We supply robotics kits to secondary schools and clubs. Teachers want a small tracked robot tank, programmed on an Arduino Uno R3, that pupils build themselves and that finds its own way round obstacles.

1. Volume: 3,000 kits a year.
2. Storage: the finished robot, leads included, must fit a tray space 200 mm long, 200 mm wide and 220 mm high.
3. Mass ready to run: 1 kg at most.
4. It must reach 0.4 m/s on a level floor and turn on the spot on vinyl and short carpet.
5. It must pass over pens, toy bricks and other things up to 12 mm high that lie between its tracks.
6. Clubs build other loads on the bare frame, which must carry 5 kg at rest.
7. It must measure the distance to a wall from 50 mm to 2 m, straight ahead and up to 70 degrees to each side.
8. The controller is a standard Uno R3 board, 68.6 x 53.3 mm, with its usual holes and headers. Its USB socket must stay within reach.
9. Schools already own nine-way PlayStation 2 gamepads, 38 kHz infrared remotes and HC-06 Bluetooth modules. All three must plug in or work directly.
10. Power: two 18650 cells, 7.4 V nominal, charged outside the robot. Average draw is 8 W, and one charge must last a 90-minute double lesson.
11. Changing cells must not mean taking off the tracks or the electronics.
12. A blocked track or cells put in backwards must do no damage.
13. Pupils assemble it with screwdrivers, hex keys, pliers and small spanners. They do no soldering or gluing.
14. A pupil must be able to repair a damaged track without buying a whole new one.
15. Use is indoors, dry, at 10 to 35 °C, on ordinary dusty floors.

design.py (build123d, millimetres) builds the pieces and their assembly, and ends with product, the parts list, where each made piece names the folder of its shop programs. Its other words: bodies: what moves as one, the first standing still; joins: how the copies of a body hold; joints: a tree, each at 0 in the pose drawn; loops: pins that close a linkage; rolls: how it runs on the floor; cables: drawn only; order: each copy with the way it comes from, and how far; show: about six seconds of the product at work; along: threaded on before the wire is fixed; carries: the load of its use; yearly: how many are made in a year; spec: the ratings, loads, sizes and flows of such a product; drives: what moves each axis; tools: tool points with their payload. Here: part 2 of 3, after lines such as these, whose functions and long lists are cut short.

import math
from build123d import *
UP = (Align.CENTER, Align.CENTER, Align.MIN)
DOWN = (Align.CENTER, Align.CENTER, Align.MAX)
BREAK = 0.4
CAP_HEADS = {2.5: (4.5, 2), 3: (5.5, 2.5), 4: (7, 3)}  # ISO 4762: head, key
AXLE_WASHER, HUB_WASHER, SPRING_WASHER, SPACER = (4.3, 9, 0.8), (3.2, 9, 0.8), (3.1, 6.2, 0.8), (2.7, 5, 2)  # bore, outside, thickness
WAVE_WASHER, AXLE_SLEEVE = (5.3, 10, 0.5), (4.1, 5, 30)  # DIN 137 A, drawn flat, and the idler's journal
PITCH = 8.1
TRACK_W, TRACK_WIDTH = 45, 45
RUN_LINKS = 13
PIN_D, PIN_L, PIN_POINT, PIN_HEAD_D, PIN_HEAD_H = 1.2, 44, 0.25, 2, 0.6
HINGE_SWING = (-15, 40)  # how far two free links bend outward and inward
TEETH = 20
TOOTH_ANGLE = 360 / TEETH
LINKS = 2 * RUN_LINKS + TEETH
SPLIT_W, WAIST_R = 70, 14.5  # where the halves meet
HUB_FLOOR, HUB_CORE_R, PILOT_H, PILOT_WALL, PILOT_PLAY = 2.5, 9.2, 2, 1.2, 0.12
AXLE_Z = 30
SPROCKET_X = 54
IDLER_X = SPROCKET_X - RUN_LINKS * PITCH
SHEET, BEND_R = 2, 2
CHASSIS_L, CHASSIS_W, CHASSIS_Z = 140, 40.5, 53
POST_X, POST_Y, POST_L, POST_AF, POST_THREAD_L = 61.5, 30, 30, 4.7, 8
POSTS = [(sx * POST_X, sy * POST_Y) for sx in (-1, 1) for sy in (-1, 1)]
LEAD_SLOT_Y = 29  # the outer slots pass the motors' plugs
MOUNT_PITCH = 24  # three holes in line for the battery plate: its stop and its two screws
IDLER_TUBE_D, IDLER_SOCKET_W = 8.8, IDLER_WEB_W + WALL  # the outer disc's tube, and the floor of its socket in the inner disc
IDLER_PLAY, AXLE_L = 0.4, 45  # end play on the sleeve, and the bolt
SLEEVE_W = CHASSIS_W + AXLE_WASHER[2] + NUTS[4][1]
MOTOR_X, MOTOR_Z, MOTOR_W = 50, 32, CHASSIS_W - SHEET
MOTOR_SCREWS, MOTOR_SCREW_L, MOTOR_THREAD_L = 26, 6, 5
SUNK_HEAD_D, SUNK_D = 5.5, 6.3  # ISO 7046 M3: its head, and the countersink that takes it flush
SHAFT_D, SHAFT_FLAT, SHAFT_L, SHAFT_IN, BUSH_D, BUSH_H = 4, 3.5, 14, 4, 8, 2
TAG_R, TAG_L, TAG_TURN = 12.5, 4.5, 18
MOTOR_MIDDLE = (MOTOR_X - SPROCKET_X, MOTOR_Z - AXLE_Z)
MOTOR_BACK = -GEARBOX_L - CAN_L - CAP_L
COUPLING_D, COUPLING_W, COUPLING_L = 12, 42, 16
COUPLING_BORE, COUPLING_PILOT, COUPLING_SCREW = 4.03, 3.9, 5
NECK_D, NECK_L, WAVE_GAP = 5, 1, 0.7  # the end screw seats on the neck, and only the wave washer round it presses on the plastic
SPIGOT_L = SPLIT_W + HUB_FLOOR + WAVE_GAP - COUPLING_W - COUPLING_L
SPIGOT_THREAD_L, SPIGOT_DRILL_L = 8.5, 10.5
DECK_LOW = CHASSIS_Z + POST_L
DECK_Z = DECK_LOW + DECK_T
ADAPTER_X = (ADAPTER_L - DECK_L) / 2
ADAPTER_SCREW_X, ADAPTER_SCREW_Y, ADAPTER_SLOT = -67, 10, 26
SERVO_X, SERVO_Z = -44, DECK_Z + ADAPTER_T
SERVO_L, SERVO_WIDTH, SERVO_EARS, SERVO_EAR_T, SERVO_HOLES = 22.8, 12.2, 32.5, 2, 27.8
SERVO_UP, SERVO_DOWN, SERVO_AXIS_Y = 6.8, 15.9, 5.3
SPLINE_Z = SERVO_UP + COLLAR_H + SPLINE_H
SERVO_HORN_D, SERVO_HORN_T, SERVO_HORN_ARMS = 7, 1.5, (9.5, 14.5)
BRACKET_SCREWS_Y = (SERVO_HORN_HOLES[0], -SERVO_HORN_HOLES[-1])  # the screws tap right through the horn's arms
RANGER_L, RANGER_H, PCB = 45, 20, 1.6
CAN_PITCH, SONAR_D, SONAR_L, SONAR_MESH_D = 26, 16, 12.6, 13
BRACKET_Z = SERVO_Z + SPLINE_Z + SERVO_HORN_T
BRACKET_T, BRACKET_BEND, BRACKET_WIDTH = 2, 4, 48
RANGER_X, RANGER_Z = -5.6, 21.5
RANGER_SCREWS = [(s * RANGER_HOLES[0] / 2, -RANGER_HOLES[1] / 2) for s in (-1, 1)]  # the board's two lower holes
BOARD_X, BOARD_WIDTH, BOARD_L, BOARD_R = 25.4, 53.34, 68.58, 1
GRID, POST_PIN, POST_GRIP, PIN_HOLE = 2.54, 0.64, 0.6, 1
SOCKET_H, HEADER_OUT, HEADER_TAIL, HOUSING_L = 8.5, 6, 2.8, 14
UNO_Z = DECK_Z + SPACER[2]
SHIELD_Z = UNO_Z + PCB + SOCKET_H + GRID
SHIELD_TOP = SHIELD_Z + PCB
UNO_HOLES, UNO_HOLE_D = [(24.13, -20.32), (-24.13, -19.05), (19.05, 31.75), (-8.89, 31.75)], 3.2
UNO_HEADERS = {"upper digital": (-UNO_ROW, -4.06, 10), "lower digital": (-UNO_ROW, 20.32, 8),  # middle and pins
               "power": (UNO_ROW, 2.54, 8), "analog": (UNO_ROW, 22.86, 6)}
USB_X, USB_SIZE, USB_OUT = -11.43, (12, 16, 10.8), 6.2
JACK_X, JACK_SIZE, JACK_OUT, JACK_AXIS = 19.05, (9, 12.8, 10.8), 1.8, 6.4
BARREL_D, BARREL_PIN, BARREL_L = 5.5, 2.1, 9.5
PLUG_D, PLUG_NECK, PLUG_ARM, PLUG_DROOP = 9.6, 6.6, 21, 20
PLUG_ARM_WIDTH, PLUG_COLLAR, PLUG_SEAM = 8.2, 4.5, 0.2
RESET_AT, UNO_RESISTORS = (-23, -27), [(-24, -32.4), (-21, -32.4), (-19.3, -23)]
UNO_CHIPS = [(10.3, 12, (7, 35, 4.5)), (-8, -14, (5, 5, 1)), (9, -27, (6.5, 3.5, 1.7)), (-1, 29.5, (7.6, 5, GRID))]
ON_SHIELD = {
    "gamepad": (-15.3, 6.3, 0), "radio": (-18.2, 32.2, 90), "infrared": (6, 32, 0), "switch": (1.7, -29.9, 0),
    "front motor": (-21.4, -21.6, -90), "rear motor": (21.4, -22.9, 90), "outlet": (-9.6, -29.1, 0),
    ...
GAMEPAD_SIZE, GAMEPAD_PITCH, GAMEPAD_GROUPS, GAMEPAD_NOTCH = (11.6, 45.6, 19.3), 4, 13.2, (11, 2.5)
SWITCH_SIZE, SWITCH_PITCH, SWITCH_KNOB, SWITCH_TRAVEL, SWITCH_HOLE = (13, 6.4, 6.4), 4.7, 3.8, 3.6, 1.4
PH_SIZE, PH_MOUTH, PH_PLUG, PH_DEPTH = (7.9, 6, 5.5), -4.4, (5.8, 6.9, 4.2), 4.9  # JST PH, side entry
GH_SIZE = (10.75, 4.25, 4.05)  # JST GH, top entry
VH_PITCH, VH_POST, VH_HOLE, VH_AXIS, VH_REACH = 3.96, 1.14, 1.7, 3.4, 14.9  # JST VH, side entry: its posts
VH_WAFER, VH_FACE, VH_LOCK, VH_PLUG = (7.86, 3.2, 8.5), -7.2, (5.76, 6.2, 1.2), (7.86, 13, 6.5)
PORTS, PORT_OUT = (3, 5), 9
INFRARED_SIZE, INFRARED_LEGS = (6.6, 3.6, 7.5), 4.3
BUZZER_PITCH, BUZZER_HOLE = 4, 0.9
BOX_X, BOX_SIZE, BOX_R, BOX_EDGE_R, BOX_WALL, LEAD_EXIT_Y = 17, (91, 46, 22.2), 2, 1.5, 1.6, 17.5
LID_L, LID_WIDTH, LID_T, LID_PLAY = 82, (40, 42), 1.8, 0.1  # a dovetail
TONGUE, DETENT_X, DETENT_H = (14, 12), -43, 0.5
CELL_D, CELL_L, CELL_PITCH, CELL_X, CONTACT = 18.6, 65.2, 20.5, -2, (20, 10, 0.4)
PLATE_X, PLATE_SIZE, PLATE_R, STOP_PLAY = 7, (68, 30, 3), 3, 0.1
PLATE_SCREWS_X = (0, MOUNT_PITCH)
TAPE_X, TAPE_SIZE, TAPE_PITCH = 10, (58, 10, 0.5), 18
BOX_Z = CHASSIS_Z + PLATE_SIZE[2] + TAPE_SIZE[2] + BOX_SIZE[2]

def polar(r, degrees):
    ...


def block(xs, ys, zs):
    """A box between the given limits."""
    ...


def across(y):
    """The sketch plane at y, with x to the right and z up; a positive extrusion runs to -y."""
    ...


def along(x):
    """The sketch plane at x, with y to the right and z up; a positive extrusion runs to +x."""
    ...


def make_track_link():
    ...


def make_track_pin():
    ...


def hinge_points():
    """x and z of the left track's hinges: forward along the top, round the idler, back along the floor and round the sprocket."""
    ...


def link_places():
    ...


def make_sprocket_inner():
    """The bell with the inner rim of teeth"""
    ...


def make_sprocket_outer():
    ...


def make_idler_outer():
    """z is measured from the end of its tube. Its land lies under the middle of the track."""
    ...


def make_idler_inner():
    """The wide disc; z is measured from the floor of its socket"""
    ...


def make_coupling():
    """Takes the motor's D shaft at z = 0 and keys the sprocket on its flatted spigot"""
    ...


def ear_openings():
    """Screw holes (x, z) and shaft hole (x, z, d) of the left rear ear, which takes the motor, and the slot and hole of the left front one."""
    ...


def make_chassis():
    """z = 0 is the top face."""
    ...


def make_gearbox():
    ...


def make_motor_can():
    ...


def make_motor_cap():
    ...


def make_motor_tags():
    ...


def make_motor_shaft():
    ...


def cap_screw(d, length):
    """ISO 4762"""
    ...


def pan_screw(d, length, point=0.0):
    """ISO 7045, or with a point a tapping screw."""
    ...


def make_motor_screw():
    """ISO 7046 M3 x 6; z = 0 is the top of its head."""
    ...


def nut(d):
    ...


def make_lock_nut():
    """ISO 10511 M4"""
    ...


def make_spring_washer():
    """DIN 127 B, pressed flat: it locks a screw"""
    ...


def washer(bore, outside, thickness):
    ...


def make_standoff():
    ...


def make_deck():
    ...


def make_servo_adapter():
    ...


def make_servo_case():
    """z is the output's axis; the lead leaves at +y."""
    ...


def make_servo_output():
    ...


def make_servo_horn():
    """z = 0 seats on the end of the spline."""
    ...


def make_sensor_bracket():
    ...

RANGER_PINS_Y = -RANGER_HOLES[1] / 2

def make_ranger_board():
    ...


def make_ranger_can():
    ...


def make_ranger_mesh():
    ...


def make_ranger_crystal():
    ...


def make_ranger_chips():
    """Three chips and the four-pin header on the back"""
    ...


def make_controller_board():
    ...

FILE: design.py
def make_controller_sockets():
    """Header sockets, the 5.5 x 2.1 power jack and the chips; the small parts under the shield are left off"""
    jack_y = -BOARD_L / 2 - JACK_OUT
    with BuildPart() as parts:
        for x, y, pins in UNO_HEADERS.values():
            with Locations((x, y, PCB)):
                Box(GRID, pins * GRID, SOCKET_H, align=UP)
                with Locations((0, 0, SOCKET_H)):
                    with GridLocations(0, GRID, 1, pins):
                        Box(POST_GRIP, POST_GRIP, HEADER_OUT + 0.5, align=DOWN, mode=Mode.SUBTRACT)
        with BuildSketch(across(jack_y)):
            with Locations((JACK_X, PCB)):
                Rectangle(JACK_SIZE[0], JACK_AXIS, align=(Align.CENTER, Align.MIN))
            with Locations((JACK_X, PCB + JACK_AXIS)):
                Circle(JACK_SIZE[2] - JACK_AXIS - 0.2)
        extrude(amount=-JACK_SIZE[1])
        with Locations((JACK_X, jack_y, PCB)):
            Box(JACK_SIZE[0], 3.5, JACK_SIZE[2], align=(Align.CENTER, Align.MIN, Align.MIN))
        with BuildSketch(across(jack_y)):
            with Locations((JACK_X, PCB + JACK_AXIS)):
                Circle(BARREL_D / 2)
                Circle(BARREL_PIN / 2, mode=Mode.SUBTRACT)
        extrude(amount=-BARREL_L, mode=Mode.SUBTRACT)
        for x, y, size in UNO_CHIPS:
            with Locations((x, y, PCB)):
                Box(*size, align=UP)
        with Locations(*[(x, y, PCB) for x, y in UNO_RESISTORS]):
            Box(2, 1.25, 0.6, align=UP)
    return parts.part


def make_controller_metal():
    """The USB type B shell, the reset switch's frame, the crystal and two capacitors."""
    mouth = -BOARD_L / 2 - USB_OUT
    with BuildPart() as parts:
        with Locations((USB_X, mouth, PCB)):
            Box(*USB_SIZE, align=(Align.CENTER, Align.MIN, Align.MIN))
        with BuildSketch(across(mouth)) as opening:
            with Locations((USB_X, PCB + USB_SIZE[2] / 2)):
                Rectangle(USB_SIZE[0] - 2.4, USB_SIZE[2] - 2)
            chamfer(opening.vertices().group_by(Axis.Y)[-1], 1.6)
        extrude(amount=-9, mode=Mode.SUBTRACT)
        with Locations((*RESET_AT, PCB)):
            Box(5.2, 5.2, 1.6, align=UP)
            with GridLocations(3.6, 6.4, 2, 2):
                Box(0.8, 1.4, 0.5, align=UP)
        with BuildSketch(Plane((0, -15, PCB))):
            SlotOverall(10.6, 4, rotation=90)
        extrude(amount=3.4)
        with Locations((17.8, -13, PCB)):
            with GridLocations(0, 7, 1, 2):
                Cylinder(3.15, 5.4, align=UP)
    return parts.part


def make_usb_tongue():
    with BuildPart() as tongue:
        with Locations((USB_X, 1 - BOARD_L / 2 - USB_OUT, PCB + USB_SIZE[2] / 2)):
            Box(5.6, 8, 3.2, align=(Align.CENTER, Align.MIN, Align.CENTER))
    return tongue.part


def make_reset_button():
    with BuildPart() as button:
        with Locations((*RESET_AT, PCB + 1.6)):
            Cylinder(1.6, 1.2, align=UP)
        fillet(button.edges().group_by(Axis.Z)[-1], BREAK)
    return button.part


def make_power_plug():
    """Right-angle 5.5 x 2.1 plug: z points out of the jack, whose face is z = 0, and the lead leaves along x."""
    face = PLUG_NECK + PLUG_ARM_WIDTH / 2
    with BuildPart() as plug:
        Cylinder(PLUG_D / 2, face, align=UP)
        with BuildSketch(along(0)):  # arm, flush with the flat outer face
            with Locations((0, PLUG_NECK)):
                RectangleRounded(PLUG_ARM_WIDTH, PLUG_ARM_WIDTH, 1)
        extrude(amount=PLUG_ARM - PLUG_COLLAR)
        with BuildSketch(Plane((0, 0, PLUG_NECK))) as bead:  # round collar where the lead leaves
            with Locations((PLUG_ARM, 0)):
                Rectangle(PLUG_COLLAR + 1, PLUG_D / 2, align=(Align.MAX, Align.MIN))
            fillet(bead.vertices().group_by(Axis.Y)[-1], 2)
        revolve(axis=Axis((0, 0, PLUG_NECK), (1, 0, 0)))
        for xs, zs in (((-PLUG_D, PLUG_ARM - PLUG_COLLAR - 1), (face - PLUG_SEAM, face)), ((-PLUG_D, PLUG_SEAM - PLUG_D / 2), (0, face))):  # mould seam
            add(block(xs, (-PLUG_SEAM / 2, PLUG_SEAM / 2), zs), mode=Mode.SUBTRACT)
        with Locations(Location((PLUG_ARM, 0, PLUG_NECK), (0, 90, 0))):
            Hole(1.7, 3)
        Cylinder(BARREL_D / 2, BARREL_L - 0.3, align=DOWN)
        Cylinder(BARREL_PIN / 2, BARREL_L, align=DOWN, mode=Mode.SUBTRACT)
    return plug.part


# ---------------------------------------------------------------- shield, and what stands on it: z = 0 is the board's top for these


def row(pins, rows=1):
    """The pins of a header, along y."""
    return [((i - (rows - 1) / 2) * GRID, (k - (pins - 1) / 2) * GRID) for k in range(pins) for i in range(rows)]


LEADS = {  # through-hole leads in each part's own x and y, and their hole
    "gamepad": ([(0, g * GAMEPAD_GROUPS + k * GAMEPAD_PITCH) for g in (-1, 0, 1) for k in (-1, 0, 1)], PIN_HOLE),
    "infrared": ([(-y, x) for x, y in row(3)], PIN_HOLE),  # OUT, GND and VCC from left to right, looking at the lens
    "radio": (row(4), PIN_HOLE), "switch": ([(k * SWITCH_PITCH, 0) for k in (-1, 0, 1)], SWITCH_HOLE),
    "servo": (row(3), PIN_HOLE), "ranger": (row(4), PIN_HOLE), "jumper": (row(3), PIN_HOLE), "ports": (row(PORTS[1], PORTS[0]), PIN_HOLE),
    "buzzer": ([(s * BUZZER_PITCH / 2, 0) for s in (-1, 1)], BUZZER_HOLE), "battery": ([(s * VH_PITCH / 2, 0) for s in (-1, 1)], VH_HOLE),
}


def shield_spot(name):
    x, y, turn = ON_SHIELD[name]
    return Location((x, y, 0), turn)


def make_motor_shield():
    with BuildPart() as board:
        with BuildSketch():
            RectangleRounded(BOARD_WIDTH, BOARD_L, BOARD_R)
            for x, y, pins in UNO_HEADERS.values():
                with Locations(*[(x, y + step) for _, step in row(pins)]):
                    Circle(PIN_HOLE / 2, mode=Mode.SUBTRACT)
            for name, (spots, d) in LEADS.items():
                with Locations(*[shield_spot(name) * Pos(*spot) for spot in spots]):
                    Circle(d / 2, mode=Mode.SUBTRACT)
        extrude(amount=PCB)
    return board.part


def header_pins(spots, out):
    """Square pins from under the board up to out."""
    with BuildPart() as pins:
        with Locations(*[(x, y, -HEADER_TAIL) for x, y in spots]):
            Box(POST_PIN, POST_PIN, HEADER_TAIL + out, align=UP)
    return pins.part


def header_bar(pins, rows=1):
    with BuildPart() as bar:
        with BuildSketch():
            Rectangle(rows * GRID, pins * GRID)
            with GridLocations(rows * GRID, GRID, 2, pins + 1):  # where the strip snaps
                Rectangle(GRID / 4, GRID / 4, rotation=45, mode=Mode.SUBTRACT)
        extrude(amount=GRID)
    return bar.part


def pin_header(pins):
    with BuildPart() as header:
        add(header_bar(pins))
        add(header_pins(row(pins), GRID + HEADER_OUT))
    return header.part


def make_stacking_pins():
    """They hang under the board, on the Uno R3 pattern."""
    with BuildPart() as pins:
        with Locations(*[(x, y + step, HEADER_TAIL - PCB) for x, y, count in UNO_HEADERS.values() for _, step in row(count)]):
            Box(POST_PIN, POST_PIN, HEADER_TAIL + GRID + HEADER_OUT, align=DOWN)
    return pins.part


def make_port_pins():
    return header_pins(LEADS["ports"][0], GRID + PORT_OUT)


def pierced_bar(pins, rows=1):
    with BuildPart() as bar:
        add(header_bar(pins, rows))
        with Locations(*row(pins, rows)):
            Box(POST_GRIP, POST_GRIP, GRID, align=UP, mode=Mode.SUBTRACT)
    return bar.part


def make_radio_socket():
    with BuildPart() as socket:
        Box(GRID + 0.4, 4 * GRID + 0.4, SOCKET_H + 1, align=UP)
        with Locations(*[(x, y, SOCKET_H + 1) for x, y in row(4)]):
            Box(1, 1, HEADER_OUT, align=DOWN, mode=Mode.SUBTRACT)
        add(header_pins(row(4), 1))
    return socket.part


def make_gamepad_socket():
    """Nine-way PlayStation 2 controller socket. Its round side is -x, so pin 1 lies at -y."""
    width, length, high = GAMEPAD_SIZE
    spots = LEADS["gamepad"][0]
    with BuildPart() as socket:
        for inset, z0, z1, mode in ((0, 0, high, Mode.ADD), (1.2, high - 9, high, Mode.SUBTRACT), (-0.5, 0, 1.6, Mode.ADD)):  # shell, mouth and foot
            with BuildSketch(Plane.XY.offset(z0)) as shell:
                Rectangle(width - 2 * inset, length - 2 * max(inset, 0))
                fillet(shell.vertices().group_by(Axis.X)[0], 5.5 - inset)
                fillet(shell.vertices().group_by(Axis.X)[-1], 3 - inset)
            extrude(amount=z1 - z0, mode=mode)
        with Locations((width / 2, 0, high)):  # notch in the square side
            Box(width / 2, *GAMEPAD_NOTCH, align=DOWN, mode=Mode.SUBTRACT)
        with BuildSketch(Plane.XY.offset(high - 9)):  # three blocks of three contacts
            with GridLocations(0, GAMEPAD_GROUPS, 1, 3):
                RectangleRounded(4.6, GAMEPAD_GROUPS - 0.9, 1.6)
            with Locations(*spots):
                Circle(0.9, mode=Mode.SUBTRACT)
        extrude(amount=8)
        add(header_pins(spots, 1))
    return socket.part


def make_infrared_receiver():
    width, deep, high = INFRARED_SIZE
    with BuildPart() as receiver:
        with Locations((0, 0, INFRARED_LEGS)):
            Box(width, deep, high, align=UP)
        fillet(receiver.edges().group_by(Axis.Z)[-1].filter_by(Axis.X), 0.8)
        with Locations((0, -deep / 2, INFRARED_LEGS + high / 2)):
            Box(width - 2.4, 0.6, high - 2.6, mode=Mode.SUBTRACT)
        with Locations(Location((0, deep / 2, INFRARED_LEGS + high / 2), (-90, 0, 0))):
            Cone(2, 1.2, 1, align=UP)  # lens
        add(header_pins(LEADS["infrared"][0], INFRARED_LEGS))
    return receiver.part


def make_switch_frame():
    """The knob looks toward -y."""
    length, deep, high = SWITCH_SIZE
    with BuildPart() as frame:
        Box(length, deep, high, align=UP)
        fillet(frame.edges().group_by(Axis.Z)[-1].filter_by(Axis.X), 0.5)
        with Locations((0, -deep / 2, high / 2)):
            Box(SWITCH_KNOB + SWITCH_TRAVEL, deep, SWITCH_KNOB + 0.1, mode=Mode.SUBTRACT)
        with Locations((0, deep / 2, high)):  # folded tabs
            with GridLocations(3.2, 0, 4, 1):
                Box(1.2, 3, 0.6, mode=Mode.SUBTRACT)
        with Locations(*LEADS["switch"][0]):
            Box(1, 0.6, HEADER_TAIL, align=DOWN)
    return frame.part


def make_switch_knob():
    with BuildPart() as knob:
        with Locations((-SWITCH_TRAVEL / 2, -0.05, SWITCH_SIZE[2] / 2)):
            Box(SWITCH_KNOB, SWITCH_SIZE[1] / 2 + 4.3, SWITCH_KNOB, align=(Align.CENTER, Align.MAX, Align.CENTER))
        fillet(knob.edges().group_by(Axis.Y)[0].filter_by(Axis.Z), 0.6)
    return knob.part


def make_wire_socket():
    """JST S2B-PH-SM4-TB; its mouth looks toward -y."""
    width, deep, high = PH_SIZE
    front = (Align.CENTER, Align.MIN, Align.MIN)
    with BuildPart() as socket:
        with Locations((0, PH_MOUTH, 0)):
            Box(width, deep, high, align=front)
            with GridLocations(width - 1.2, 0, 2, 1):  # wings beside the leads
                Box(1.2, deep + 1.6, 3, align=front)
            with GridLocations(2, 0, 2, 1):
                Box(0.5, deep + 2.8, 0.4, align=front)
            with Locations((0, 0, 0.6)):
                Box(PH_PLUG[0] - 0.04, PH_DEPTH, PH_PLUG[2], align=front, mode=Mode.SUBTRACT)
                Box(2.6, 3, high, align=front, mode=Mode.SUBTRACT)  # keyway
            with Locations((0, 0, high - 0.35)):
                with GridLocations(4.6, 0, 2, 1):
                    Box(0.7, deep, 1, align=front, mode=Mode.SUBTRACT)
    return socket.part


def make_motor_plug():
    """JST PHR-2, in the coordinates of its socket."""
    width, length, high = PH_PLUG
    back, front = PH_MOUTH + PH_DEPTH - length, (Align.CENTER, Align.MIN, Align.MIN)
    with BuildPart() as plug:
        with Locations((0, back, 0.6)):
            Box(width, length, high, align=front)
            Box(width + 1.4, 0.9, high, align=front)  # grip
            Box(2.4, 4.6, high + 0.6, align=front)  # key
        with Locations(*[Location((x, back, 0.6 + high / 2), (90, 0, 0)) for x in (-1, 1)]):
            Hole(0.8, 2.5)
    return plug.part


def make_battery_socket():
    """JST B2PS-VH; its posts look toward -y"""
    back = (Align.CENTER, Align.MAX, Align.MIN)
    with BuildPart() as socket:
        with Locations((0, VH_FACE, 0)):
            Box(*VH_WAFER, align=(Align.CENTER, Align.MIN, Align.MIN))
            with Locations((0, 0, VH_WAFER[2] - VH_LOCK[2])):  # the wall that keys the plug and takes its latch
                Box(*VH_LOCK, align=back)
        with Locations(*[(x, VH_POST / 2, VH_AXIS - VH_POST / 2) for x, _ in LEADS["battery"][0]]):
            Box(VH_POST, VH_REACH + VH_POST / 2, VH_POST, align=back)
            Box(VH_POST, VH_POST, VH_AXIS + HEADER_TAIL, align=(Align.CENTER, Align.MAX, Align.MAX))
    return socket.part


def make_battery_plug():
    """JST VHR-2N, in the coordinates of its socket. The hook of its latch is left off"""
    width, length, high = VH_PLUG
    back, over = (Align.CENTER, Align.MAX, Align.MIN), VH_WAFER[2] + 0.2
    with BuildPart() as plug:
        with Locations((0, VH_FACE, VH_AXIS)):
            Box(*VH_PLUG, align=(Align.CENTER, Align.MAX, Align.CENTER))
            with GridLocations(VH_PITCH, 0, 2, 1):
                Box(VH_POST - 0.04, VH_REACH + VH_FACE + 0.5, VH_POST - 0.04, align=(Align.CENTER, Align.MAX, Align.CENTER), mode=Mode.SUBTRACT)
                with Locations((0, -length, 0)):  # where the wires enter
                    Box(2.8, 6, 3.6, mode=Mode.SUBTRACT)
        with Locations((0, VH_FACE - VH_LOCK[1] - 0.5, VH_AXIS + high / 2)):  # latch on its post
            Box(width / 2, 1.2, over - VH_AXIS - high / 2, align=back)
        with Locations((0, VH_FACE - 2, over)):
            Box(width / 2, length - 3, 1.2, align=back)
    return plug.part


def make_encoder_socket():
    """JST BM06B-GHS-TBT"""
    length, deep, high = GH_SIZE
    with BuildPart() as socket:
        with Locations((0, 0.38, 0)):
            Box(length, deep, high, align=UP)
            with Locations((0, 0, 1)):
                Box(length - 1.6, deep - 1.3, high, align=UP, mode=Mode.SUBTRACT)
                with GridLocations(1.25, 0, 6, 1):
                    Box(0.3, 0.8, high - 1.6, align=UP)
    return socket.part


def crimp_housing(pins):
    """A 2.54 mm lead plug, standing on its mouth."""
    with BuildPart() as housing:
        Box(GRID, pins * GRID, HOUSING_L, align=UP)
        with Locations(*row(pins)):
            Box(POST_GRIP, POST_GRIP, HEADER_OUT + 0.5, align=UP, mode=Mode.SUBTRACT)
            with Locations((0, 0, HOUSING_L)):
                Box(1.8, 1.8, 3, align=DOWN, mode=Mode.SUBTRACT)
            with Locations((-GRID / 2, 0, 4.5)):  # window of each contact's latch
                Box(0.6, 1.4, 2.5, mode=Mode.SUBTRACT)
    return housing.part


def make_jumper():
    with BuildPart() as jumper:
        Box(GRID - 0.1, 2 * GRID - 0.1, HEADER_OUT + 1, align=UP)
        Box(1.4, 2 * GRID - 0.1, HEADER_OUT + 4.3, align=UP)  # handle
        with Locations(*row(2)):
            Box(POST_GRIP, POST_GRIP, HEADER_OUT + 0.3, align=UP, mode=Mode.SUBTRACT)
    return jumper.part


# ---------------------------------------------------------------- battery box

CELL_Z = BOX_WALL - BOX_SIZE[2] + CELL_D / 2
BAY = (CELL_X - CELL_L / 2 - 5, CELL_X + CELL_L / 2 + 5)


def cell_places():
    """Head to tail, so that one strip puts them in series."""
    return [Location((CELL_X - s * (CELL_L / 2 - 4), s * CELL_PITCH / 2, CELL_Z), (0, 90 * s, 0)) for s in (-1, 1)]


def box_body():
    """Case and lid as one."""
    with BuildPart() as body:
        with BuildSketch():
            RectangleRounded(*BOX_SIZE[:2], BOX_R)
        extrude(amount=-BOX_SIZE[2])
        fillet(body.faces().filter_by(Axis.Z).edges(), BOX_EDGE_R)
    return body.part


def lid_slab(play):
    """The lid's dovetail, from the box's front end on."""
    top, bottom = (width / 2 - play for width in LID_WIDTH)
    with BuildPart() as slab:
        with BuildSketch(along(-BOX_SIZE[0] / 2)):
            Polygon((-bottom, -LID_T), (bottom, -LID_T), (top, 0), (-top, 0), align=None)
        extrude(amount=LID_L - play)
    return slab.part


def detent(play):
    """A ridge under the lid's tongue, or with play its notch in the case."""
    with BuildPart() as ridge:
        with BuildSketch(across(0)):
            with Locations((DETENT_X, -LID_T)):
                Trapezoid(1.4 + 2 * play, DETENT_H + play, 55, rotation=180, align=(Align.CENTER, Align.MIN))
        extrude(amount=TONGUE[1] / 2 + 2 * play, both=True)
    return ridge.part


def make_battery_case():
    """Its links and protection board lie inside the ends, which are drawn solid"""
    length, _, high = BOX_SIZE
    with BuildPart() as case:
        add(box_body())
        add([lid_slab(0), detent(LID_PLAY)], mode=Mode.SUBTRACT)
        with Locations((sum(BAY) / 2, 0, BOX_WALL - high)):
            with GridLocations(0, CELL_PITCH, 1, 2):
                Box(BAY[1] - BAY[0], CELL_D + 0.4, high, align=UP, mode=Mode.SUBTRACT)
        with Locations((length / 2, 0, CELL_Z)):  # where the two leads leave
            with GridLocations(0, 2 * LEAD_EXIT_Y, 1, 2):
                Box(length - 2 * BAY[1] + 1, 2, 4, mode=Mode.SUBTRACT)
        with Locations((sum(BAY) / 2, 0, CELL_Z - CONTACT[1] / 2)):  # slots that grip the contacts
            with GridLocations(BAY[1] - BAY[0] - CONTACT[2], CELL_PITCH, 2, 2):
                Box(CONTACT[2] - 0.04, CONTACT[0], high, align=UP, mode=Mode.SUBTRACT)
    return case.part


def make_battery_lid():
    with BuildPart() as lid:
        add(box_body())
        add(lid_slab(LID_PLAY), mode=Mode.INTERSECT)
        chamfer(lid.faces().sort_by(Axis.X)[-1].edges(), BREAK)  # lead-in
        add(detent(0))
        with Locations((-BOX_SIZE[0] / 2, 0, 0)):  # two slits free the tongue
            with GridLocations(0, TONGUE[1] + 1, 1, 2):
                Box(2 * TONGUE[0], 1, 2 * LID_T, mode=Mode.SUBTRACT)
    return lid.part


def make_battery_contacts():
    """A stud at each cell's cap and a conical coil spring, drawn as a plain cone, at its base"""
    with BuildPart() as contacts:
        with Locations(*cell_places()):
            with Locations((0, 0, -9)):
                Box(CONTACT[1], CONTACT[0], CONTACT[2], align=UP)
                Cone(4.5, 2.5, 9, align=UP)
                Cone(3.9, 1.9, 9, align=UP, mode=Mode.SUBTRACT)
            with Locations((0, 0, CELL_L + 1)):
                Box(CONTACT[1], CONTACT[0], CONTACT[2], align=DOWN)
                Cylinder(2, 1, align=DOWN)
    return contacts.part


def make_cell():
    """18650"""
    with BuildPart() as cell:
        Cylinder(CELL_D / 2, CELL_L - 1.2, align=UP)
        chamfer(cell.edges().filter_by(GeomType.CIRCLE), BREAK)
        Cylinder(3.3, CELL_L, align=UP)
    return cell.part


def plate_outline(hole):
    """Pushed in from the rear, its V finds the head of the stop screw, and its threads then lie over the chassis's holes"""
    with BuildSketch() as plate:
        with Locations((PLATE_X, 0)):
            RectangleRounded(*PLATE_SIZE[:2], PLATE_R)
        with Locations((-MOUNT_PITCH + (CAP_HEADS[3][0] / 2 + STOP_PLAY) * math.sqrt(2), 0)):
            Rectangle(PLATE_SIZE[1], PLATE_SIZE[1], rotation=135, align=Align.MIN, mode=Mode.SUBTRACT)
        fillet(plate.vertices().filter_by_position(Axis.Y, -PLATE_SIZE[1] / 3, PLATE_SIZE[1] / 3), PLATE_R / 2)
        with Locations(*[(x, 0) for x in PLATE_SCREWS_X]):
            Circle(hole / 2, mode=Mode.SUBTRACT)
    return plate.sketch


def make_battery_plate():
    with BuildPart() as plate:
        extrude(plate_outline(3), amount=PLATE_SIZE[2])
    return plate.part


def make_battery_tape():
    with BuildPart() as tape:
        Box(*TAPE_SIZE, align=UP)
    return tape.part


# ---------------------------------------------------------------- places

SIDES = {"left": Location(), "right": Rot(0, 0, 180)}
FLIP = Rot(180, 0, 0)
PAN = Pos(SERVO_X, SERVO_AXIS_Y, SERVO_Z)
BRACKET = Pos(SERVO_X, 0, BRACKET_Z)
RANGER = BRACKET * Location(Plane((RANGER_X, 0, RANGER_Z), x_dir=(0, -1, 0), z_dir=(-1, 0, 0)))
RANGER_PLUG = RANGER * Location((0, RANGER_PINS_Y, -PCB - GRID), (180, 0, 90))
UNO = Pos(BOARD_X, 0, UNO_Z)
POWER_PLUG = UNO * Location((JACK_X, -BOARD_L / 2 - JACK_OUT, PCB + JACK_AXIS), (90, 0, -PLUG_DROOP))
BOX = Pos(BOX_X, 0, BOX_Z)


def outward(x, w, z=AXLE_Z):
    """On an axle of the left drive, with z pointing away from the robot."""
    return Location((x, -w, z), (90, 0, 0))


def on_shield(name, z=0.0):
    return Pos(BOARD_X, 0, SHIELD_TOP + z) * shield_spot(name)


def under_shield(name):
    x, y, _ = UNO_HEADERS[name]
    return Pos(BOARD_X + x, y, SHIELD_Z) * FLIP


def copies(piece, *places):
    return [place * piece for place in places]


def both_sides(piece, *places):
    return copies(piece, *[side * place for side in SIDES.values() for place in places])


if __name__ == "__main__":
    motor, sprocket, idler = outward(SPROCKET_X, MOTOR_W), outward(SPROCKET_X, SPLIT_W), outward(IDLER_X, IDLER_SOCKET_W)
    neck = sprocket * Pos(0, 0, HUB_FLOOR + WAVE_GAP)
    m3_cap, m3_nut, tapping_screw = cap_screw(3, 8), nut(3), pan_screw(1.7, 6, point=1.4)
    adapter_screws = [(ADAPTER_SCREW_X, s * ADAPTER_SCREW_Y) for s in (-1, 1)]
    servo_screws = [(SERVO_X, s * SERVO_HOLES / 2) for s in (-1, 1)]
    uno_screws = [(BOARD_X + x, y) for x, y in UNO_HOLES]
    assembly = Compound(children=[
        Pos(0, 0, CHASSIS_Z) * make_chassis(),  # Chassis-1
        *both_sides(make_gearbox(), motor),  # Gearbox
        *both_sides(make_motor_can(), motor),  # Motor can
        *both_sides(make_motor_cap(), motor),  # Motor cap
        *both_sides(make_motor_tags(), motor),  # Motor terminals
        *both_sides(make_motor_shaft(), motor),  # Motor shaft
        *both_sides(make_motor_screw(), *[outward(x, CHASSIS_W, z) for x, z in ear_openings()[0]]),  # Motor screw, thread lock
        *both_sides(make_coupling(), outward(SPROCKET_X, COUPLING_W)),  # Coupling
        *both_sides(m3_cap, Pos(SPROCKET_X, -COUPLING_W - COUPLING_SCREW, AXLE_Z + SHAFT_FLAT - SHAFT_D / 2 + 8)),  # Coupling screw, thread lock
        *both_sides(make_sprocket_inner(), sprocket),  # Inner sprocket half
        *both_sides(make_sprocket_outer(), sprocket),  # Outer sprocket half
        *both_sides(washer(*WAVE_WASHER), sprocket * Pos(0, 0, HUB_FLOOR + (WAVE_GAP - WAVE_WASHER[2]) / 2)),  # Wave washer
        *both_sides(washer(*HUB_WASHER), neck),  # Sprocket washer
        *both_sides(make_spring_washer(), neck * Pos(0, 0, HUB_WASHER[2])),  # Spring washer
        *both_sides(m3_cap, neck * Pos(0, 0, HUB_WASHER[2] + SPRING_WASHER[2])),  # Sprocket screw
        *both_sides(make_idler_inner(), idler),  # Inner idler disc
        *both_sides(make_idler_outer(), idler),  # Outer idler disc
        *both_sides(washer(*AXLE_SLEEVE), outward(IDLER_X, SLEEVE_W)),  # Axle sleeve
        *both_sides(cap_screw(4, AXLE_L), outward(IDLER_X, SLEEVE_W + AXLE_SLEEVE[2])),  # Axle bolt
        *both_sides(washer(*AXLE_WASHER), outward(IDLER_X, CHASSIS_W), outward(IDLER_X, MOTOR_W) * FLIP),  # Axle washer
        *both_sides(nut(4), outward(IDLER_X, CHASSIS_W + AXLE_WASHER[2])),  # Axle nut
        *both_sides(make_lock_nut(), outward(IDLER_X, MOTOR_W - AXLE_WASHER[2]) * FLIP),  # Axle lock nut
        *both_sides(make_track_link(), *link_places()),  # Track link
        *both_sides(make_track_pin(), *[link * Location((0, TRACK_WIDTH - PIN_HEAD_H, 0), (-90, 0, 0)) for link in link_places()]),  # Track pin
        *copies(make_standoff(), *[Pos(x, y, CHASSIS_Z) for x, y in POSTS]),  # Standoff
        *copies(pan_screw(3, 6), *[Pos(x, y, CHASSIS_Z - SHEET) * FLIP for x, y in POSTS]),  # Chassis screw
        Pos(0, 0, DECK_LOW) * make_deck(),  # Deck-1
        *copies(m3_cap, *[Pos(x, y, DECK_Z) for x, y in POSTS]),  # Deck screw
        Pos(ADAPTER_X, 0, DECK_Z) * make_servo_adapter(),  # Servo adapter-1
        *copies(cap_screw(3, 12), *[Pos(x, y, SERVO_Z) for x, y in adapter_screws]),  # Adapter screw
        *copies(m3_nut, *[Pos(x, y, DECK_LOW) * FLIP for x, y in adapter_screws]),  # Adapter nut
        PAN * make_servo_case(),  # Servo case-1
        PAN * make_servo_output(),  # Servo output-1
        *copies(pan_screw(2, 8), *[Pos(x, y, SERVO_Z + SERVO_EAR_T) for x, y in servo_screws]),  # Servo screw
        *copies(nut(2), *[Location((x, y, DECK_Z), 90) * FLIP for x, y in servo_screws]),  # Servo nut
        PAN * Pos(0, 0, SPLINE_Z) * make_servo_horn(),  # Servo horn-1
        PAN * Pos(0, 0, SPLINE_Z + SERVO_HORN_T) * pan_screw(2, 5),  # Horn screw-1
        BRACKET * make_sensor_bracket(),  # Sensor bracket-1
        *copies(tapping_screw, *[BRACKET * Pos(0, SERVO_AXIS_Y + y, BRACKET_T) for y in BRACKET_SCREWS_Y]),  # Bracket screw
        RANGER * make_ranger_board(),  # Ranger board-1
        *copies(make_ranger_can(), *[RANGER * Pos(s * CAN_PITCH / 2, 0, 0) for s in (-1, 1)]),  # Ranger transducer
        *copies(make_ranger_mesh(), *[RANGER * Pos(s * CAN_PITCH / 2, 0, SONAR_L - 0.9) for s in (-1, 1)]),  # Ranger mesh
        RANGER * Pos(0, RANGER_H / 2 - 2.3, 0) * make_ranger_crystal(),  # Ranger crystal-1
        RANGER * make_ranger_chips(),  # Ranger header-1
        *copies(tapping_screw, *[RANGER * Pos(x, y, -PCB) * FLIP for x, y in RANGER_SCREWS]),  # Ranger screw
        *copies(crimp_housing(4), RANGER_PLUG, on_shield("ranger", GRID)),  # Ranger plug
        *copies(washer(*SPACER), *[Pos(x, y, DECK_Z) for x, y in uno_screws]),  # Board spacer
        *copies(cap_screw(2.5, 10), *[Pos(x, y, UNO_Z + PCB) for x, y in uno_screws]),  # Board screw
        *copies(nut(2.5), *[Pos(x, y, DECK_LOW) * FLIP for x, y in uno_screws]),  # Board nut

        UNO * make_controller_board(),  # Controller board-1
        UNO * make_controller_sockets(),  # Controller sockets-1
        UNO * make_controller_metal(),  # Controller USB shell-1
        UNO * make_usb_tongue(),  # Controller USB tongue-1
        UNO * make_reset_button(),  # Controller reset button-1
        POWER_PLUG * make_power_plug(),  # Power plug-1
        Pos(BOARD_X, 0, SHIELD_Z) * make_motor_shield(),  # Motor shield-1
        Pos(BOARD_X, 0, SHIELD_TOP) * make_stacking_pins(),  # Stacking pins-1
        under_shield("upper digital") * pierced_bar(10),  # Ten-pin bar-1
        *copies(pierced_bar(8), under_shield("lower digital"), under_shield("power")),  # Eight-pin bar
        under_shield("analog") * pierced_bar(6),  # Six-pin bar-1
        on_shield("gamepad") * make_gamepad_socket(),  # Gamepad socket-1
        on_shield("radio") * make_radio_socket(),  # Radio socket-1
        on_shield("infrared") * make_infrared_receiver(),  # Infrared receiver-1
        on_shield("switch") * make_switch_frame(),  # Power switch-1
        on_shield("switch") * make_switch_knob(),  # Power switch knob-1
        *copies(make_wire_socket(), on_shield("front motor"), on_shield("rear motor"), on_shield("outlet")),  # Two-pin socket
        *copies(make_motor_plug(), on_shield("front motor"), on_shield("rear motor")),  # Motor plug
        on_shield("battery") * make_battery_socket(),  # Battery socket-1
        on_shield("battery") * make_battery_plug(),  # Battery plug-1
        *copies(make_encoder_socket(), on_shield("front encoder"), on_shield("rear encoder")),  # Six-pin socket
        on_shield("servo") * pin_header(3),  # Servo header-1
        on_shield("servo", GRID) * crimp_housing(3),  # Servo plug-1
        on_shield("ranger") * pin_header(4),  # Four-pin header-1
        on_shield("jumper") * pin_header(3),  # Jumper header-1
        on_shield("jumper", GRID) * Pos(0, -GRID / 2, 0) * make_jumper(),  # Jumper-1
        on_shield("ports") * pierced_bar(PORTS[1], PORTS[0]),  # Port header bar-1
        on_shield("ports") * make_port_pins(),  # Port header pins-1
        Pos(-MOUNT_PITCH, 0, CHASSIS_Z) * m3_cap,  # Stop screw-1
        Pos(-MOUNT_PITCH, 0, CHASSIS_Z - SHEET) * FLIP * make_spring_washer(),  # Stop washer-1
        Pos(-MOUNT_PITCH, 0, CHASSIS_Z - SHEET - SPRING_WASHER[2]) * FLIP * m3_nut,  # Stop nut-1
        Pos(0, 0, CHASSIS_Z) * make_battery_plate(),  # Battery plate-1
        *copies(make_spring_washer(), *[Pos(x, 0, CHASSIS_Z - SHEET) * FLIP for x in PLATE_SCREWS_X]),  # Battery washer
        *copies(pan_screw(3, 6), *[Pos(x, 0, CHASSIS_Z - SHEET - SPRING_WASHER[2]) * FLIP for x in PLATE_SCREWS_X]),  # Battery screw
        *copies(make_battery_tape(), *[Pos(TAPE_X, s * TAPE_PITCH / 2, CHASSIS_Z + PLATE_SIZE[2]) for s in (-1, 1)]),  # Battery tape
        BOX * make_battery_case(),  # Battery box-1
        BOX * make_battery_contacts(),  # Battery contacts-1
        BOX * make_battery_lid(),  # Battery lid-1
        *copies(make_cell(), *[BOX * place for place in cell_places()]),  # Cell
    ])



X, Y, Z = Vector(1, 0, 0), Vector(0, 1, 0), Vector(0, 0, 1)
HANDS = {"left": (1, 1), "right": (2, -1)}  # each side's copy number, and its sign along x and -y
ROOT = {"left": LINKS - 1 - TEETH // 2, "right": LINKS - 1}  # the link that the sprocket takes up next when the robot goes forward
PAN_RANGE = 90


def named(name, *numbers):
    return [f"{name}-{n}" for n in numbers]


def link_copy(side, k, name="Track link"):
    return f"{name}-{(HANDS[side][0] - 1) * LINKS + k % LINKS + 1}"


def hinge_at(side, k):
    x, z = hinge_points()[k % LINKS]
    return (SIDES[side] * Pos(x, -TRACK_W - TRACK_WIDTH / 2, z)).position


def hinge_bend(k):
    """How far the track bends inward at hinge k: a tooth's angle on the wheels, none on the runs."""
    return TOOTH_ANGLE * (0 < k % (LINKS // 2) - RUN_LINKS + 1 <= TEETH // 2)


def advance(pitches):
    """Joint values after the robot has gone forward by whole links: every link takes the place of the one ahead."""
    move = {"roll": pitches * PITCH}
    for side, (_, sign) in HANDS.items():
        move |= {f"{side} {joint}": pitches * TOOTH_ANGLE for joint in ("sprocket", "idler", "track")}
        move |= {f"{side} hinge {k + 1}": hinge_bend(k + sign * pitches) - hinge_bend(k) for k in range(LINKS) if k != ROOT[side]}
    return move


def drive(stages):
    return [{"move": {joint: value for joint, value in advance(b).items() if value != advance(a)[joint]}, "seconds": 0.15, "steady": True}
            for a, b in zip(stages, stages[1:])]


ON_SPIGOT = ("Inner sprocket half", "Outer sprocket half", "Wave washer", "Sprocket washer", "Spring washer", "Sprocket screw")
RANGER_PARTS = ["Ranger board-1", *named("Ranger transducer", 1, 2), *named("Ranger mesh", 1, 2), "Ranger crystal-1", "Ranger header-1"]
bodies = {"frame": [], "switch knob": ["Power switch knob-1"],
          "head": ["Servo output-1", "Servo horn-1", "Horn screw-1", "Sensor bracket-1", *named("Bracket screw", 1, 2), *RANGER_PARTS,
                   *named("Ranger screw", 1, 2), "Ranger plug-1"]}
joints = [{"name": "pan", "type": "hinge", "on": "frame", "moves": "head", "at": PAN.position, "axis": Z, "range": [-PAN_RANGE, PAN_RANGE]},
          {"name": "power switch", "type": "slide", "on": "frame", "moves": "switch knob", "at": on_shield("switch", SWITCH_SIZE[2] / 2).position, "axis": X,
           "range": [0, SWITCH_TRAVEL], "holds_by": ["Power switch knob-1", "Power switch-1"]}]
loops, joins = [], []
for side, (n, sign) in HANDS.items():
    bodies[f"{side} sprocket"] = [f"{name}-{n}" for name in ("Motor shaft", "Coupling", "Coupling screw, thread lock", *ON_SPIGOT)]
    bodies[f"{side} idler"] = [f"Inner idler disc-{n}", f"Outer idler disc-{n}"]
    joins.append([*bodies[f"{side} idler"], "glue"])  # ABS cement in the socket: the discs come in the kit as one wheel
    for wheel, x in (("sprocket", SPROCKET_X), ("idler", IDLER_X)):
        joints.append({"name": f"{side} {wheel}", "type": "hinge", "on": "frame", "moves": f"{side} {wheel}",
                       "at": (SIDES[side] * outward(x, SPLIT_W)).position, "axis": -Y})
    for k in [(ROOT[side] + i) % LINKS for i in range(LINKS)]:
        link, before = f"{side} link {k + 1}", f"{side} link {(k - 1) % LINKS + 1}"
        bodies[link] = [link_copy(side, k), link_copy(side, k, "Track pin")]
        joins.append([*bodies[link], "press"])  # on the pin's knurl
        if k == ROOT[side]:
            joints.append({"name": f"{side} track", "type": "hinge", "on": "frame", "moves": link, "at": (SIDES[side] * outward(SPROCKET_X, SPLIT_W)).position,
                           "axis": -Y, "range": [0, 180], "limp": True})
            loops.append({"between": [before, link], "at": hinge_at(side, k), "axis": Y})
        else:
            joints.append({"name": f"{side} hinge {k + 1}", "type": "hinge", "on": before, "moves": link, "at": hinge_at(side, k), "axis": -sign * Y,
                           "range": [end - hinge_bend(k) for end in HINGE_SWING], "limp": True})

ON_TOP = ["Gamepad socket-1", "Radio socket-1", "Infrared receiver-1", "Power switch-1", *named("Two-pin socket", 1, 2, 3), *named("Six-pin socket", 1, 2),
          "Servo header-1", "Four-pin header-1", "Jumper header-1", "Port header pins-1", "Battery socket-1"]
BARS = ["Ten-pin bar-1", *named("Eight-pin bar", 1, 2), "Six-pin bar-1"]
joins += [[part, "Motor shield-1", "solder"] for part in (*ON_TOP, "Stacking pins-1")]
joins += [["Stacking pins-1", bar, "press"] for bar in BARS] + [["Port header pins-1", "Port header bar-1", "press"]]
PLUGS = {"Ranger plug-1": "Ranger header-1", "Ranger plug-2": "Four-pin header-1", "Servo plug-1": "Servo header-1", "Jumper-1": "Jumper header-1",
         "Motor plug-1": "Two-pin socket-1", "Motor plug-2": "Two-pin socket-2", "Power plug-1": "Controller sockets-1",
         "Battery plug-1": "Battery socket-1", "Stacking pins-1": "Controller sockets-1"}
joins += [[plug, socket, "press"] for plug, socket in PLUGS.items()]
joins += [[tape, part, "glue"] for tape in named("Battery tape", 1, 2) for part in ("Battery plate-1", "Battery box-1")]
joins += [["Battery lid-1", "Battery box-1", "snap"], ["Battery contacts-1", "Battery box-1", "press"]]

HALF_TURN = list(range(TEETH // 2 + 1))
show = [{"move": {"power switch": SWITCH_TRAVEL}, "seconds": 0.3}, *drive(HALF_TURN), {"move": {"pan": PAN_RANGE}, "seconds": 0.9},
        {"move": {"pan": -PAN_RANGE}, "seconds": 1.4}, {"move": {"pan": 0}, "seconds": 0.8}, *drive(HALF_TURN[::-1])]


# ---------------------------------------------------------------- order of assembly


def put(names, way=None, travel=20):
    return {"put": [names] if isinstance(names, str) else names, **({"from": way, "travel": travel} if way else {})}


def track_steps(side):
    """The links are laid round the wheels from outside. The last one closes the top run: it is hooked in from below and swung up."""
    # The maker pins the links into a strip; the buyer wraps it on, closes it with one pin and slides the idler out until it is taut
    sign, last, swing = HANDS[side][1], RUN_LINKS // 2, HINGE_SWING[1]
    places = [Plane(SIDES[side] * place) for place in link_places()]
    steps = [put(link_copy(side, k), places[k % LINKS].z_dir, 12) for k in range(last + 1, last + LINKS)]
    unhook = places[last].x_dir.rotate(Axis(places[last].origin, -sign * Y), swing + 10)
    steps.append({**put(link_copy(side, last)), "turn": {"at": hinge_at(side, last), "axis": -sign * Y, "angle": swing},
                  "path": [unhook * 3.5, -Z * 15, -sign * Y * (TRACK_WIDTH + 1)]})
    return steps + [put([link_copy(side, k, "Track pin") for k in range(LINKS)], -sign * Y, TRACK_WIDTH + 1)]


order = [put("Chassis-1"), put(named("Standoff", 1, 2, 3, 4), Z), put(named("Chassis screw", 1, 2, 3, 4), -Z, 10),
         put("Stop screw-1", Z, 10), put("Stop washer-1", -Z, 10), put("Stop nut-1", -Z, 10)]
for side, (n, sign) in HANDS.items():
    out = -sign * Y
    order += [{"put": [f"{name}-{n}" for name in ("Gearbox", "Motor can", "Motor cap", "Motor terminals", "Motor shaft")],
               "path": [-out * (SHAFT_L + 2), -Z * 40]},
              put(named("Motor screw, thread lock", 2 * n - 1, 2 * n), out, 10), put(f"Coupling-{n}", out), put(f"Coupling screw, thread lock-{n}", Z, 10),
              *[put(f"{name}-{n}", out, 30) for name in ON_SPIGOT],
              {"group": f"{side} idler", "steps": [put(f"Inner idler disc-{n}"), put(f"Outer idler disc-{n}", out), put(f"Axle sleeve-{n}", out, 45),
                                                   put(f"Axle bolt-{n}", out, 60), put(f"Axle nut-{n}", -out), put(f"Axle washer-{2 * n - 1}", -out)]},
              put(f"@{side} idler", out), put(f"Axle washer-{2 * n}", -out, 10), put(f"Axle lock nut-{n}", -out, 10), *track_steps(side)]
order += [
    {"group": "deck", "steps": [
        put("Deck-1"),
        {"group": "servo", "steps": [put("Servo adapter-1"), put(["Servo case-1", "Servo output-1"], X)]},
        put("@servo", Z), put(named("Adapter screw", 1, 2), Z), put(named("Adapter nut", 1, 2), -Z, 10),
        put(named("Servo nut", 1, 2), -Z), put(named("Servo screw", 1, 2), Z, 10),
        put(named("Board spacer", 1, 2, 3, 4), Z, 10),
        put([f"Controller {part}-1" for part in ("board", "sockets", "USB shell", "USB tongue", "reset button")], Z),
        put(named("Board screw", 1, 2, 3, 4), Z), put(named("Board nut", 1, 2, 3, 4), -Z, 10)]},
    put("@deck", Z, 40), put(named("Deck screw", 1, 2, 3, 4), Z, 10),
    {"group": "battery", "steps": [put("Battery plate-1"), put(named("Battery tape", 1, 2), Z, 10), put(["Battery box-1", "Battery contacts-1"], Z, 10),
                                   put(named("Cell", 1, 2), Z, 25), put("Battery lid-1", -X, LID_L + 5)]},
    put("@battery", X, BOX_SIZE[0] + 15), put(named("Battery washer", 1, 2), -Z, 10), put(named("Battery screw", 1, 2), -Z, 10),
    {"group": "shield", "steps": [put("Motor shield-1"), put([part for part in ON_TOP if not part.startswith(("Power", "Port"))], Z, 10),
                                  put(["Power switch-1", "Power switch knob-1"], Z, 10),
                                  put(["Port header bar-1", "Port header pins-1"], Z, 10), put(["Stacking pins-1", *BARS], -Z, 10), put("Jumper-1", Z, 10)]},
    put("@shield", Z),
    put("Servo horn-1", Z, 10), put("Horn screw-1", Z, 10),  # with the servo at the middle of its travel
    {"group": "sensor", "steps": [put("Sensor bracket-1"), put(RANGER_PARTS, X, 15), put(named("Ranger screw", 1, 2), X, 10)]},
    put("@sensor", Z, 10), put(named("Bracket screw", 1, 2), Z, 10),
    put("Ranger plug-1", X, 10), put(["Ranger plug-2", "Servo plug-1"], Z, 10), put("Motor plug-1", -X, 8), put("Motor plug-2", X, 8),
    put("Power plug-1", -Y, 12), put("Battery plug-1", Y, 12),
]


# ---------------------------------------------------------------- leads


def lead(d, colour, points, first, last, on_head=0):
    """A wire through points, leaving along first and arriving along last; the first on_head points pan with the ranger."""
    points = [Vector(p) for p in points]
    ways = [first, *[(b - a).normalized() + (c - b).normalized() for a, b, c in zip(points, points[1:], points[2:])], last]
    through = [["head" if k < on_head else "frame", point, Vector(way).normalized()] for k, (point, way) in enumerate(zip(points, ways))]
    return {"d": d, "finish": f"{colour} plastic", "through": through}


def spot(place, x, y, z):
    return (place * Pos(x, y, z)).position


def motor_tag(side, way):
    return spot(SIDES[side] * outward(SPROCKET_X, MOTOR_W) * Location((*MOTOR_MIDDLE, MOTOR_BACK), TAG_TURN), 0, way * TAG_R, -TAG_L)


def motor_pole(socket, way):
    return spot(on_shield(socket), way, PH_MOUTH + PH_DEPTH - PH_PLUG[1] + 1, 0.6 + PH_PLUG[2] / 2)


# Rails
#   BAT, 7.4 V (6.4 to 8.4) from two cells behind their holder's 5 A protection board, leaves the box by two leads, whose plugs are pulled after use.
#     One, 22 AWG, goes to the controller's jack. It carries the controller's 0.15 A and no more: a diode keeps the VIN pin from feeding the shield.
#     The other, 20 AWG, goes to the shield's keyed 10 A socket: 0.7 A running, 1.2 A turning on the spot, 2.5 A with all three drives stalled
#   VM, 0.1 V under BAT in a turn, lies behind a resettable fuse (holds 3 A, trips at 5) and two 12 A MOSFETs back to back, which block reversed cells too.
#     The slide switch works their gates, and so cuts motors, servo and ranger. VM feeds the two bridges, the regulator, and through a 0.5 A fuse
#     and a diode the third two-pin socket, an outlet for a fan or lamp.
#   AUX_5V, 0.8 A from the MIC29302, which regulates down to 5.2 V in, feeds the ranger and, through the jumper, the servo (0.75 A stalled).
#   +5V, 0.5 A, and +3V3 from the controller feed the buzzer, the receivers and the ports.
# Each motor has a DRV8411 with both bridges in parallel (4 A peak each, 0.2 ohm together), which chops at 0.8 A, set by a resistor, so that a blocked motor stays cool enough under any program.
#   The controller reads each motor's current, and stops a track that stays at this limit for a second.
# Right (front) motor: speed D6, direction D7, current A1; red and black 22 AWG to the front two-pin socket (2 A).
# Left (rear) motor: speed D5, direction D4, current A2; red and black 22 AWG between the boards to the rear socket.
# Pan servo: pin D13, three-wire lead to the red header.
# Ranger: four jumper wires straight through from the blue header: yellow VCC, orange TRIG (D12), red ECHO (D11), brown GND.
# Radio: the yellow socket takes a serial Bluetooth module in the HC-06's order: VCC, GND, TXD (to D0), RXD (from D1)
# It has no brakes, encoders or stop button. The motor leads rise without grommets through slots of the chassis, whose edges are tumbled round.
GAP_Z = (BOX_Z + DECK_LOW) / 2
RED = "#d8302c"
REAR_TURN = [polar(5.3, angle) for angle in range(-90, 91, 30)]  # round the shield's rear edge


def rear_motor_lead(colour, way, start, x):
    return lead(1.4, colour, [motor_tag("left", way), *start, (x, LEAD_SLOT_Y, 53), (x - 14, 28 + way, 68), (6, 27 + way, 78), (-8, 21 + way, GAP_Z),
                              (-12.5 - way, 8, GAP_Z), (-14.5 + 0.8 * way, -2 + 0.6 * way, 85.5), (-9, -12 + way, 93), (0, -21.5 + way, 95.5),
                              (20, -21.2 + way, 97), (46, -21.2 + way, 95.8), *[(57 + dx, -22 + way, 100.1 + dz) for dx, dz in REAR_TURN],
                              motor_pole("rear motor", way)], Y, -X)


def controller_lead(colour, way):
    """Its loop beside the box is slack for the plug, which is pulled before the box slides out."""
    return lead(1.4, colour, [spot(BOX, BOX_SIZE[0] / 2 - 1, -LEAD_EXIT_Y, CELL_Z + 0.8 * way), (67.5 + way, -18.5, 65.5 + 0.7 * way),
                              (69.5 + way, -21.5, 61), (66 + 0.5 * way, -24.5, 57.5 - 0.5 * way), (56, -25.3, 56.5 - way), (40, -26 - way, 56.5 - way),
                              (30 - 0.5 * way, -26, 59 - way), (27 - way, -25.5, 65), (33, -25, 71.5 - way), (50, -25, 74 - way), (63, -25.5, 75.5 - way),
                              (71, -33, 79 - way), (70.5, -41, 84 - way), spot(POWER_PLUG, PLUG_ARM - 2, 0, PLUG_NECK + 0.75 * way)],
                X, spot(POWER_PLUG, 0, 0, 0) - spot(POWER_PLUG, 1, 0, 0))


def drive_lead(colour, way):
    """Round the right rear standoff and up past the deck's edge"""
    return lead(1.8, colour, [spot(BOX, BOX_SIZE[0] / 2 - 1, LEAD_EXIT_Y, CELL_Z + way), (69, 20, 67.5 + way), (72, 27, 68.5 + way), (68, 36, 70 + way),
                              (57, 42, 75 + way), (46 + way, 46, 87 + 0.5 * way), (38 + 0.5 * way, 50 - way, 99), (28 + 0.8 * way, 51.5 - 1.5 * way, 105),
                              spot(on_shield("battery"), -way * VH_PITCH / 2, VH_FACE - VH_PLUG[1] + 1, VH_AXIS)], X, -Y)


def servo_lead(colour, k):
    return lead(1.1, colour, [(SERVO_X + 2 * k, SERVO_L / 2 - 1.5, SERVO_Z + 3 - SERVO_DOWN), (SERVO_X + 1.4 * k, 18.5, 70), (-42 + 1.15 * k, 11, 63.5),
                              (-36.5 + k, 2.5 + 0.6 * k, 68.5), (-34.2, 1.5 + 1.15 * k, 77.5), (-29, 2 + 1.15 * k, GAP_Z), (-23, 2.5 + 1.15 * k, GAP_Z + 0.3),
                              (-16, 3 + 1.15 * k, 87), (-10.5, 3.5 + 1.15 * k, 104), (-5, -1 + 1.15 * k, 123), (6, -11 + 1.3 * k, 132.5),
                              (17, -16.5 + 1.6 * k, 128), spot(on_shield("servo", GRID), 0, GRID * k, HOUSING_L - 3)], Y, -Z)


def ranger_lead(colour, k):
    return lead(1.3, colour, [spot(RANGER_PLUG, 0, -GRID * k, HOUSING_L - 3), (-24.5, -1.9 * k, 120), (-20.5 - 0.4 * k, -1.3 * k, 131),
                              (-19.5 - 0.8 * k, -2 - 1.1 * k, 166), (-12 - 0.8 * k, -5 - 1.1 * k, 190 + 0.3 * k), (8 - 0.5 * k, -9 - 1.25 * k, 197.5),
                              (26 - k, -14 - k, 185 - 0.5 * k), (34.5 - 1.35 * k, -17 - 0.4 * k, 161), (29 - k, -18 + 1.2 * k, 136),
                              spot(on_shield("ranger", GRID), 0, GRID * k, HOUSING_L - 3)], X, -Z, on_head=3)


cables = [
    lead(1.4, RED, [motor_tag("right", -1), (-55.5, -16, 29), (-56, -24, 39), (-54, -LEAD_SLOT_Y, 52), (-47.5, -27, 65), (-42, -21, 77), (-33, -13, GAP_Z),
                    (-24, -6, GAP_Z - 0.5), (-18.6, -3.2, 85), (-13, -12, 98), (-8, -20.5, 104), motor_pole("front motor", 1)], Z - Y, X),
    lead(1.4, "black", [motor_tag("right", 1), (-43, -17, 42), (-37.5, -27, 45), (-35, -LEAD_SLOT_Y, 53), (-35.5, -28, 65), (-37, -23, 76), (-31, -15, GAP_Z),
                        (-24, -7.5, GAP_Z - 0.4), (-17.4, -4, 85), (-11.5, -10.5, 98), (-7.5, -18.5, 104), motor_pole("front motor", -1)], -Y, X),
    rear_motor_lead(RED, -1, [(54, 16, 25), (52, 26, 38)], 47), rear_motor_lead("black", 1, [(44, 17, 42), (40, 27, 45)], 37),
    controller_lead(RED, 1), controller_lead("black", -1), drive_lead(RED, 1), drive_lead("black", -1),
    servo_lead("#f08a1c", -1), servo_lead(RED, 0), servo_lead("#7a4526", 1),
    ranger_lead("#f2cc1e", -1.5), ranger_lead("#f07818", -0.5), ranger_lead("#e02828", 0.5), ranger_lead("#8a4a2a", 1.5),
]


# ---------------------------------------------------------------- pieces


def made(folder, material, finish):
    return {"folder": folder, "material": material, "finish": finish}


def unit(name, material, finish, grams, **more):
    return {"bought": name, "material": material, "finish": finish, "grams": grams, **more}


def standard(name, finish="steel"):
    return {"bought": name, "finish": finish}


def thread(d, x, y, z0, z1, male=False):
    return {"male": male, "d": d, "pitch": {2: 0.4, 3: 0.5}[d], "from": [x, y, z0], "to": [x, y, z1]}


MOTOR = "gear motor 33GB-520, brushed, 30:1 spur gearbox, 6 V, 200 rpm, 0.074 N m, 1.8 A stalled, with suppression capacitor"
SERVO = "hobby servo micro 9 g SG90 with potentiometer, plastic gears, 5 V, 0.13 N m"
SONAR = "ultrasonic ranging module HC-SR04, 5 V 15 mA"
CONTROLLER = "Arduino Uno R3 controller module, 6 to 9 V"
BATTERY_BOX = "battery holder 2 x 18650 with sliding lid, two leads and 5 A protection board, 91 x 46 x 22, 7.4 V"
LOCK_WASHER = unit("spring lock washer M3, DIN 127 B, 3.1 x 6.2 x 0.8", "spring steel", "blackened steel", 0.13)
SWITCH = "slide switch SPDT with detent, side knob, 13 x 6.4, 3 A"
HEADER_SET = "pin header set for Uno R3 shields, 10, 8, 8 and 6 ways, 2.54 mm pitch"
PORT_HEADER = "pin header 3x5, 2.54 mm pitch, long pins"
WHEEL_GREY, TRACK_BLACK, BOARD_BLUE, BLACK, CREAM = "#34363b plastic", "#2b2b29 plastic", "#1f6a9c paint", "#161618 plastic", "#ecdcb4 plastic"
ANODISED = "#1b1b1c anodised aluminium"

product = {
    "name": "Tracked Arduino robot tank kit",
    "yearly": 3000,
    "pieces": {
        "Chassis": made("chassis", "aluminium 5052-H32", ANODISED),
        "Coupling": {**made("coupling", "aluminium 6061-T6", "aluminium"),
                     "threads": [thread(3, 0, 0, COUPLING_L + SPIGOT_L, COUPLING_L + SPIGOT_L - SPIGOT_THREAD_L),
                                 {"male": False, "d": 3, "pitch": 0.5, "from": [0, COUPLING_D / 2, COUPLING_SCREW],
                                  "to": [0, COUPLING_BORE / 2, COUPLING_SCREW]}]},
        "Inner sprocket half": made("sprocket_inner", "ABS", WHEEL_GREY),
        "Outer sprocket half": made("sprocket_outer", "ABS", WHEEL_GREY),
        "Inner idler disc": made("idler_inner", "ABS", WHEEL_GREY),
        "Outer idler disc": made("idler_outer", "ABS", WHEEL_GREY),
        "Track link": made("track_link", "acetal (POM)", TRACK_BLACK),
        "Track pin": made("track_pin", "cold-heading steel C10C", "blackened steel"),
        "Deck": made("deck", "acrylic", "#121213 plastic"),
        "Servo adapter": made("servo_adapter", "acrylic", "clear"),
        "Sensor bracket": made("sensor_bracket", "PC", "clear"),
        "Motor shield": made("motor_shield", "FR4", BLACK),
        "Battery plate": {**made("battery_plate", "aluminium 5052-H32", ANODISED), "threads": [thread(3, x, 0, 0, PLATE_SIZE[2]) for x in PLATE_SCREWS_X]},
        "Gearbox": unit(MOTOR, "steel", "#6f726e paint", 42,
                        threads=[thread(3, MOTOR_MIDDLE[0] + s * MOTOR_SCREWS / 2, MOTOR_MIDDLE[1], 0, -MOTOR_THREAD_L) for s in (-1, 1)]),
        "Motor can": unit(MOTOR, "steel", "#a2a9a5 paint", 52),
        "Motor cap": unit(MOTOR, "PA6", BLACK, 4),
        "Motor terminals": unit(MOTOR, "brass", "brass", 0.09),
        "Motor shaft": unit(MOTOR, "steel", "steel", 1.8),
        "Motor screw, thread lock": unit("countersunk cross-head screw ISO 7046 M3 x 6", "steel", "steel", 0.38,
                                         threads=[thread(3, 0, 0, (3 - SUNK_D) / 2, -MOTOR_SCREW_L, male=True)]),
        "Coupling screw, thread lock": standard("ISO4762 M3x8"),
        "Wave washer": standard("DIN137 M5"),
        "Spring washer": LOCK_WASHER,
        "Sprocket screw": standard("ISO4762 M3x8", "blackened steel"),
        "Sprocket washer": unit("large or penny washer ISO7093 M3, 9 x 0.8, zinc steel", "steel", "zinc steel", 0.35),
        "Axle sleeve": unit("round spacer M4 x 30, bore 4.1, outside 5, stainless", "stainless steel 304", "steel", 1.5),
        "Axle bolt": standard("ISO4762 M4x45", "blackened steel"),
        "Axle washer": standard("ISO7089 M4"),
        "Axle nut": standard("ISO4032 M4"),
        "Axle lock nut": standard("ISO10511 M4"),
        "Standoff": unit("hexagon standoff M3 x 30, female-female, 4.7 across flats, brass", "brass", "brass", 3.9,
                         threads=[thread(3, 0, 0, 0, POST_THREAD_L), thread(3, 0, 0, POST_L, POST_L - POST_THREAD_L)]),
        "Chassis screw": standard("ISO7045 M3x6"),
        "Deck screw": standard("ISO4762 M3x8"),
        "Adapter screw": standard("ISO4762 M3x12"),
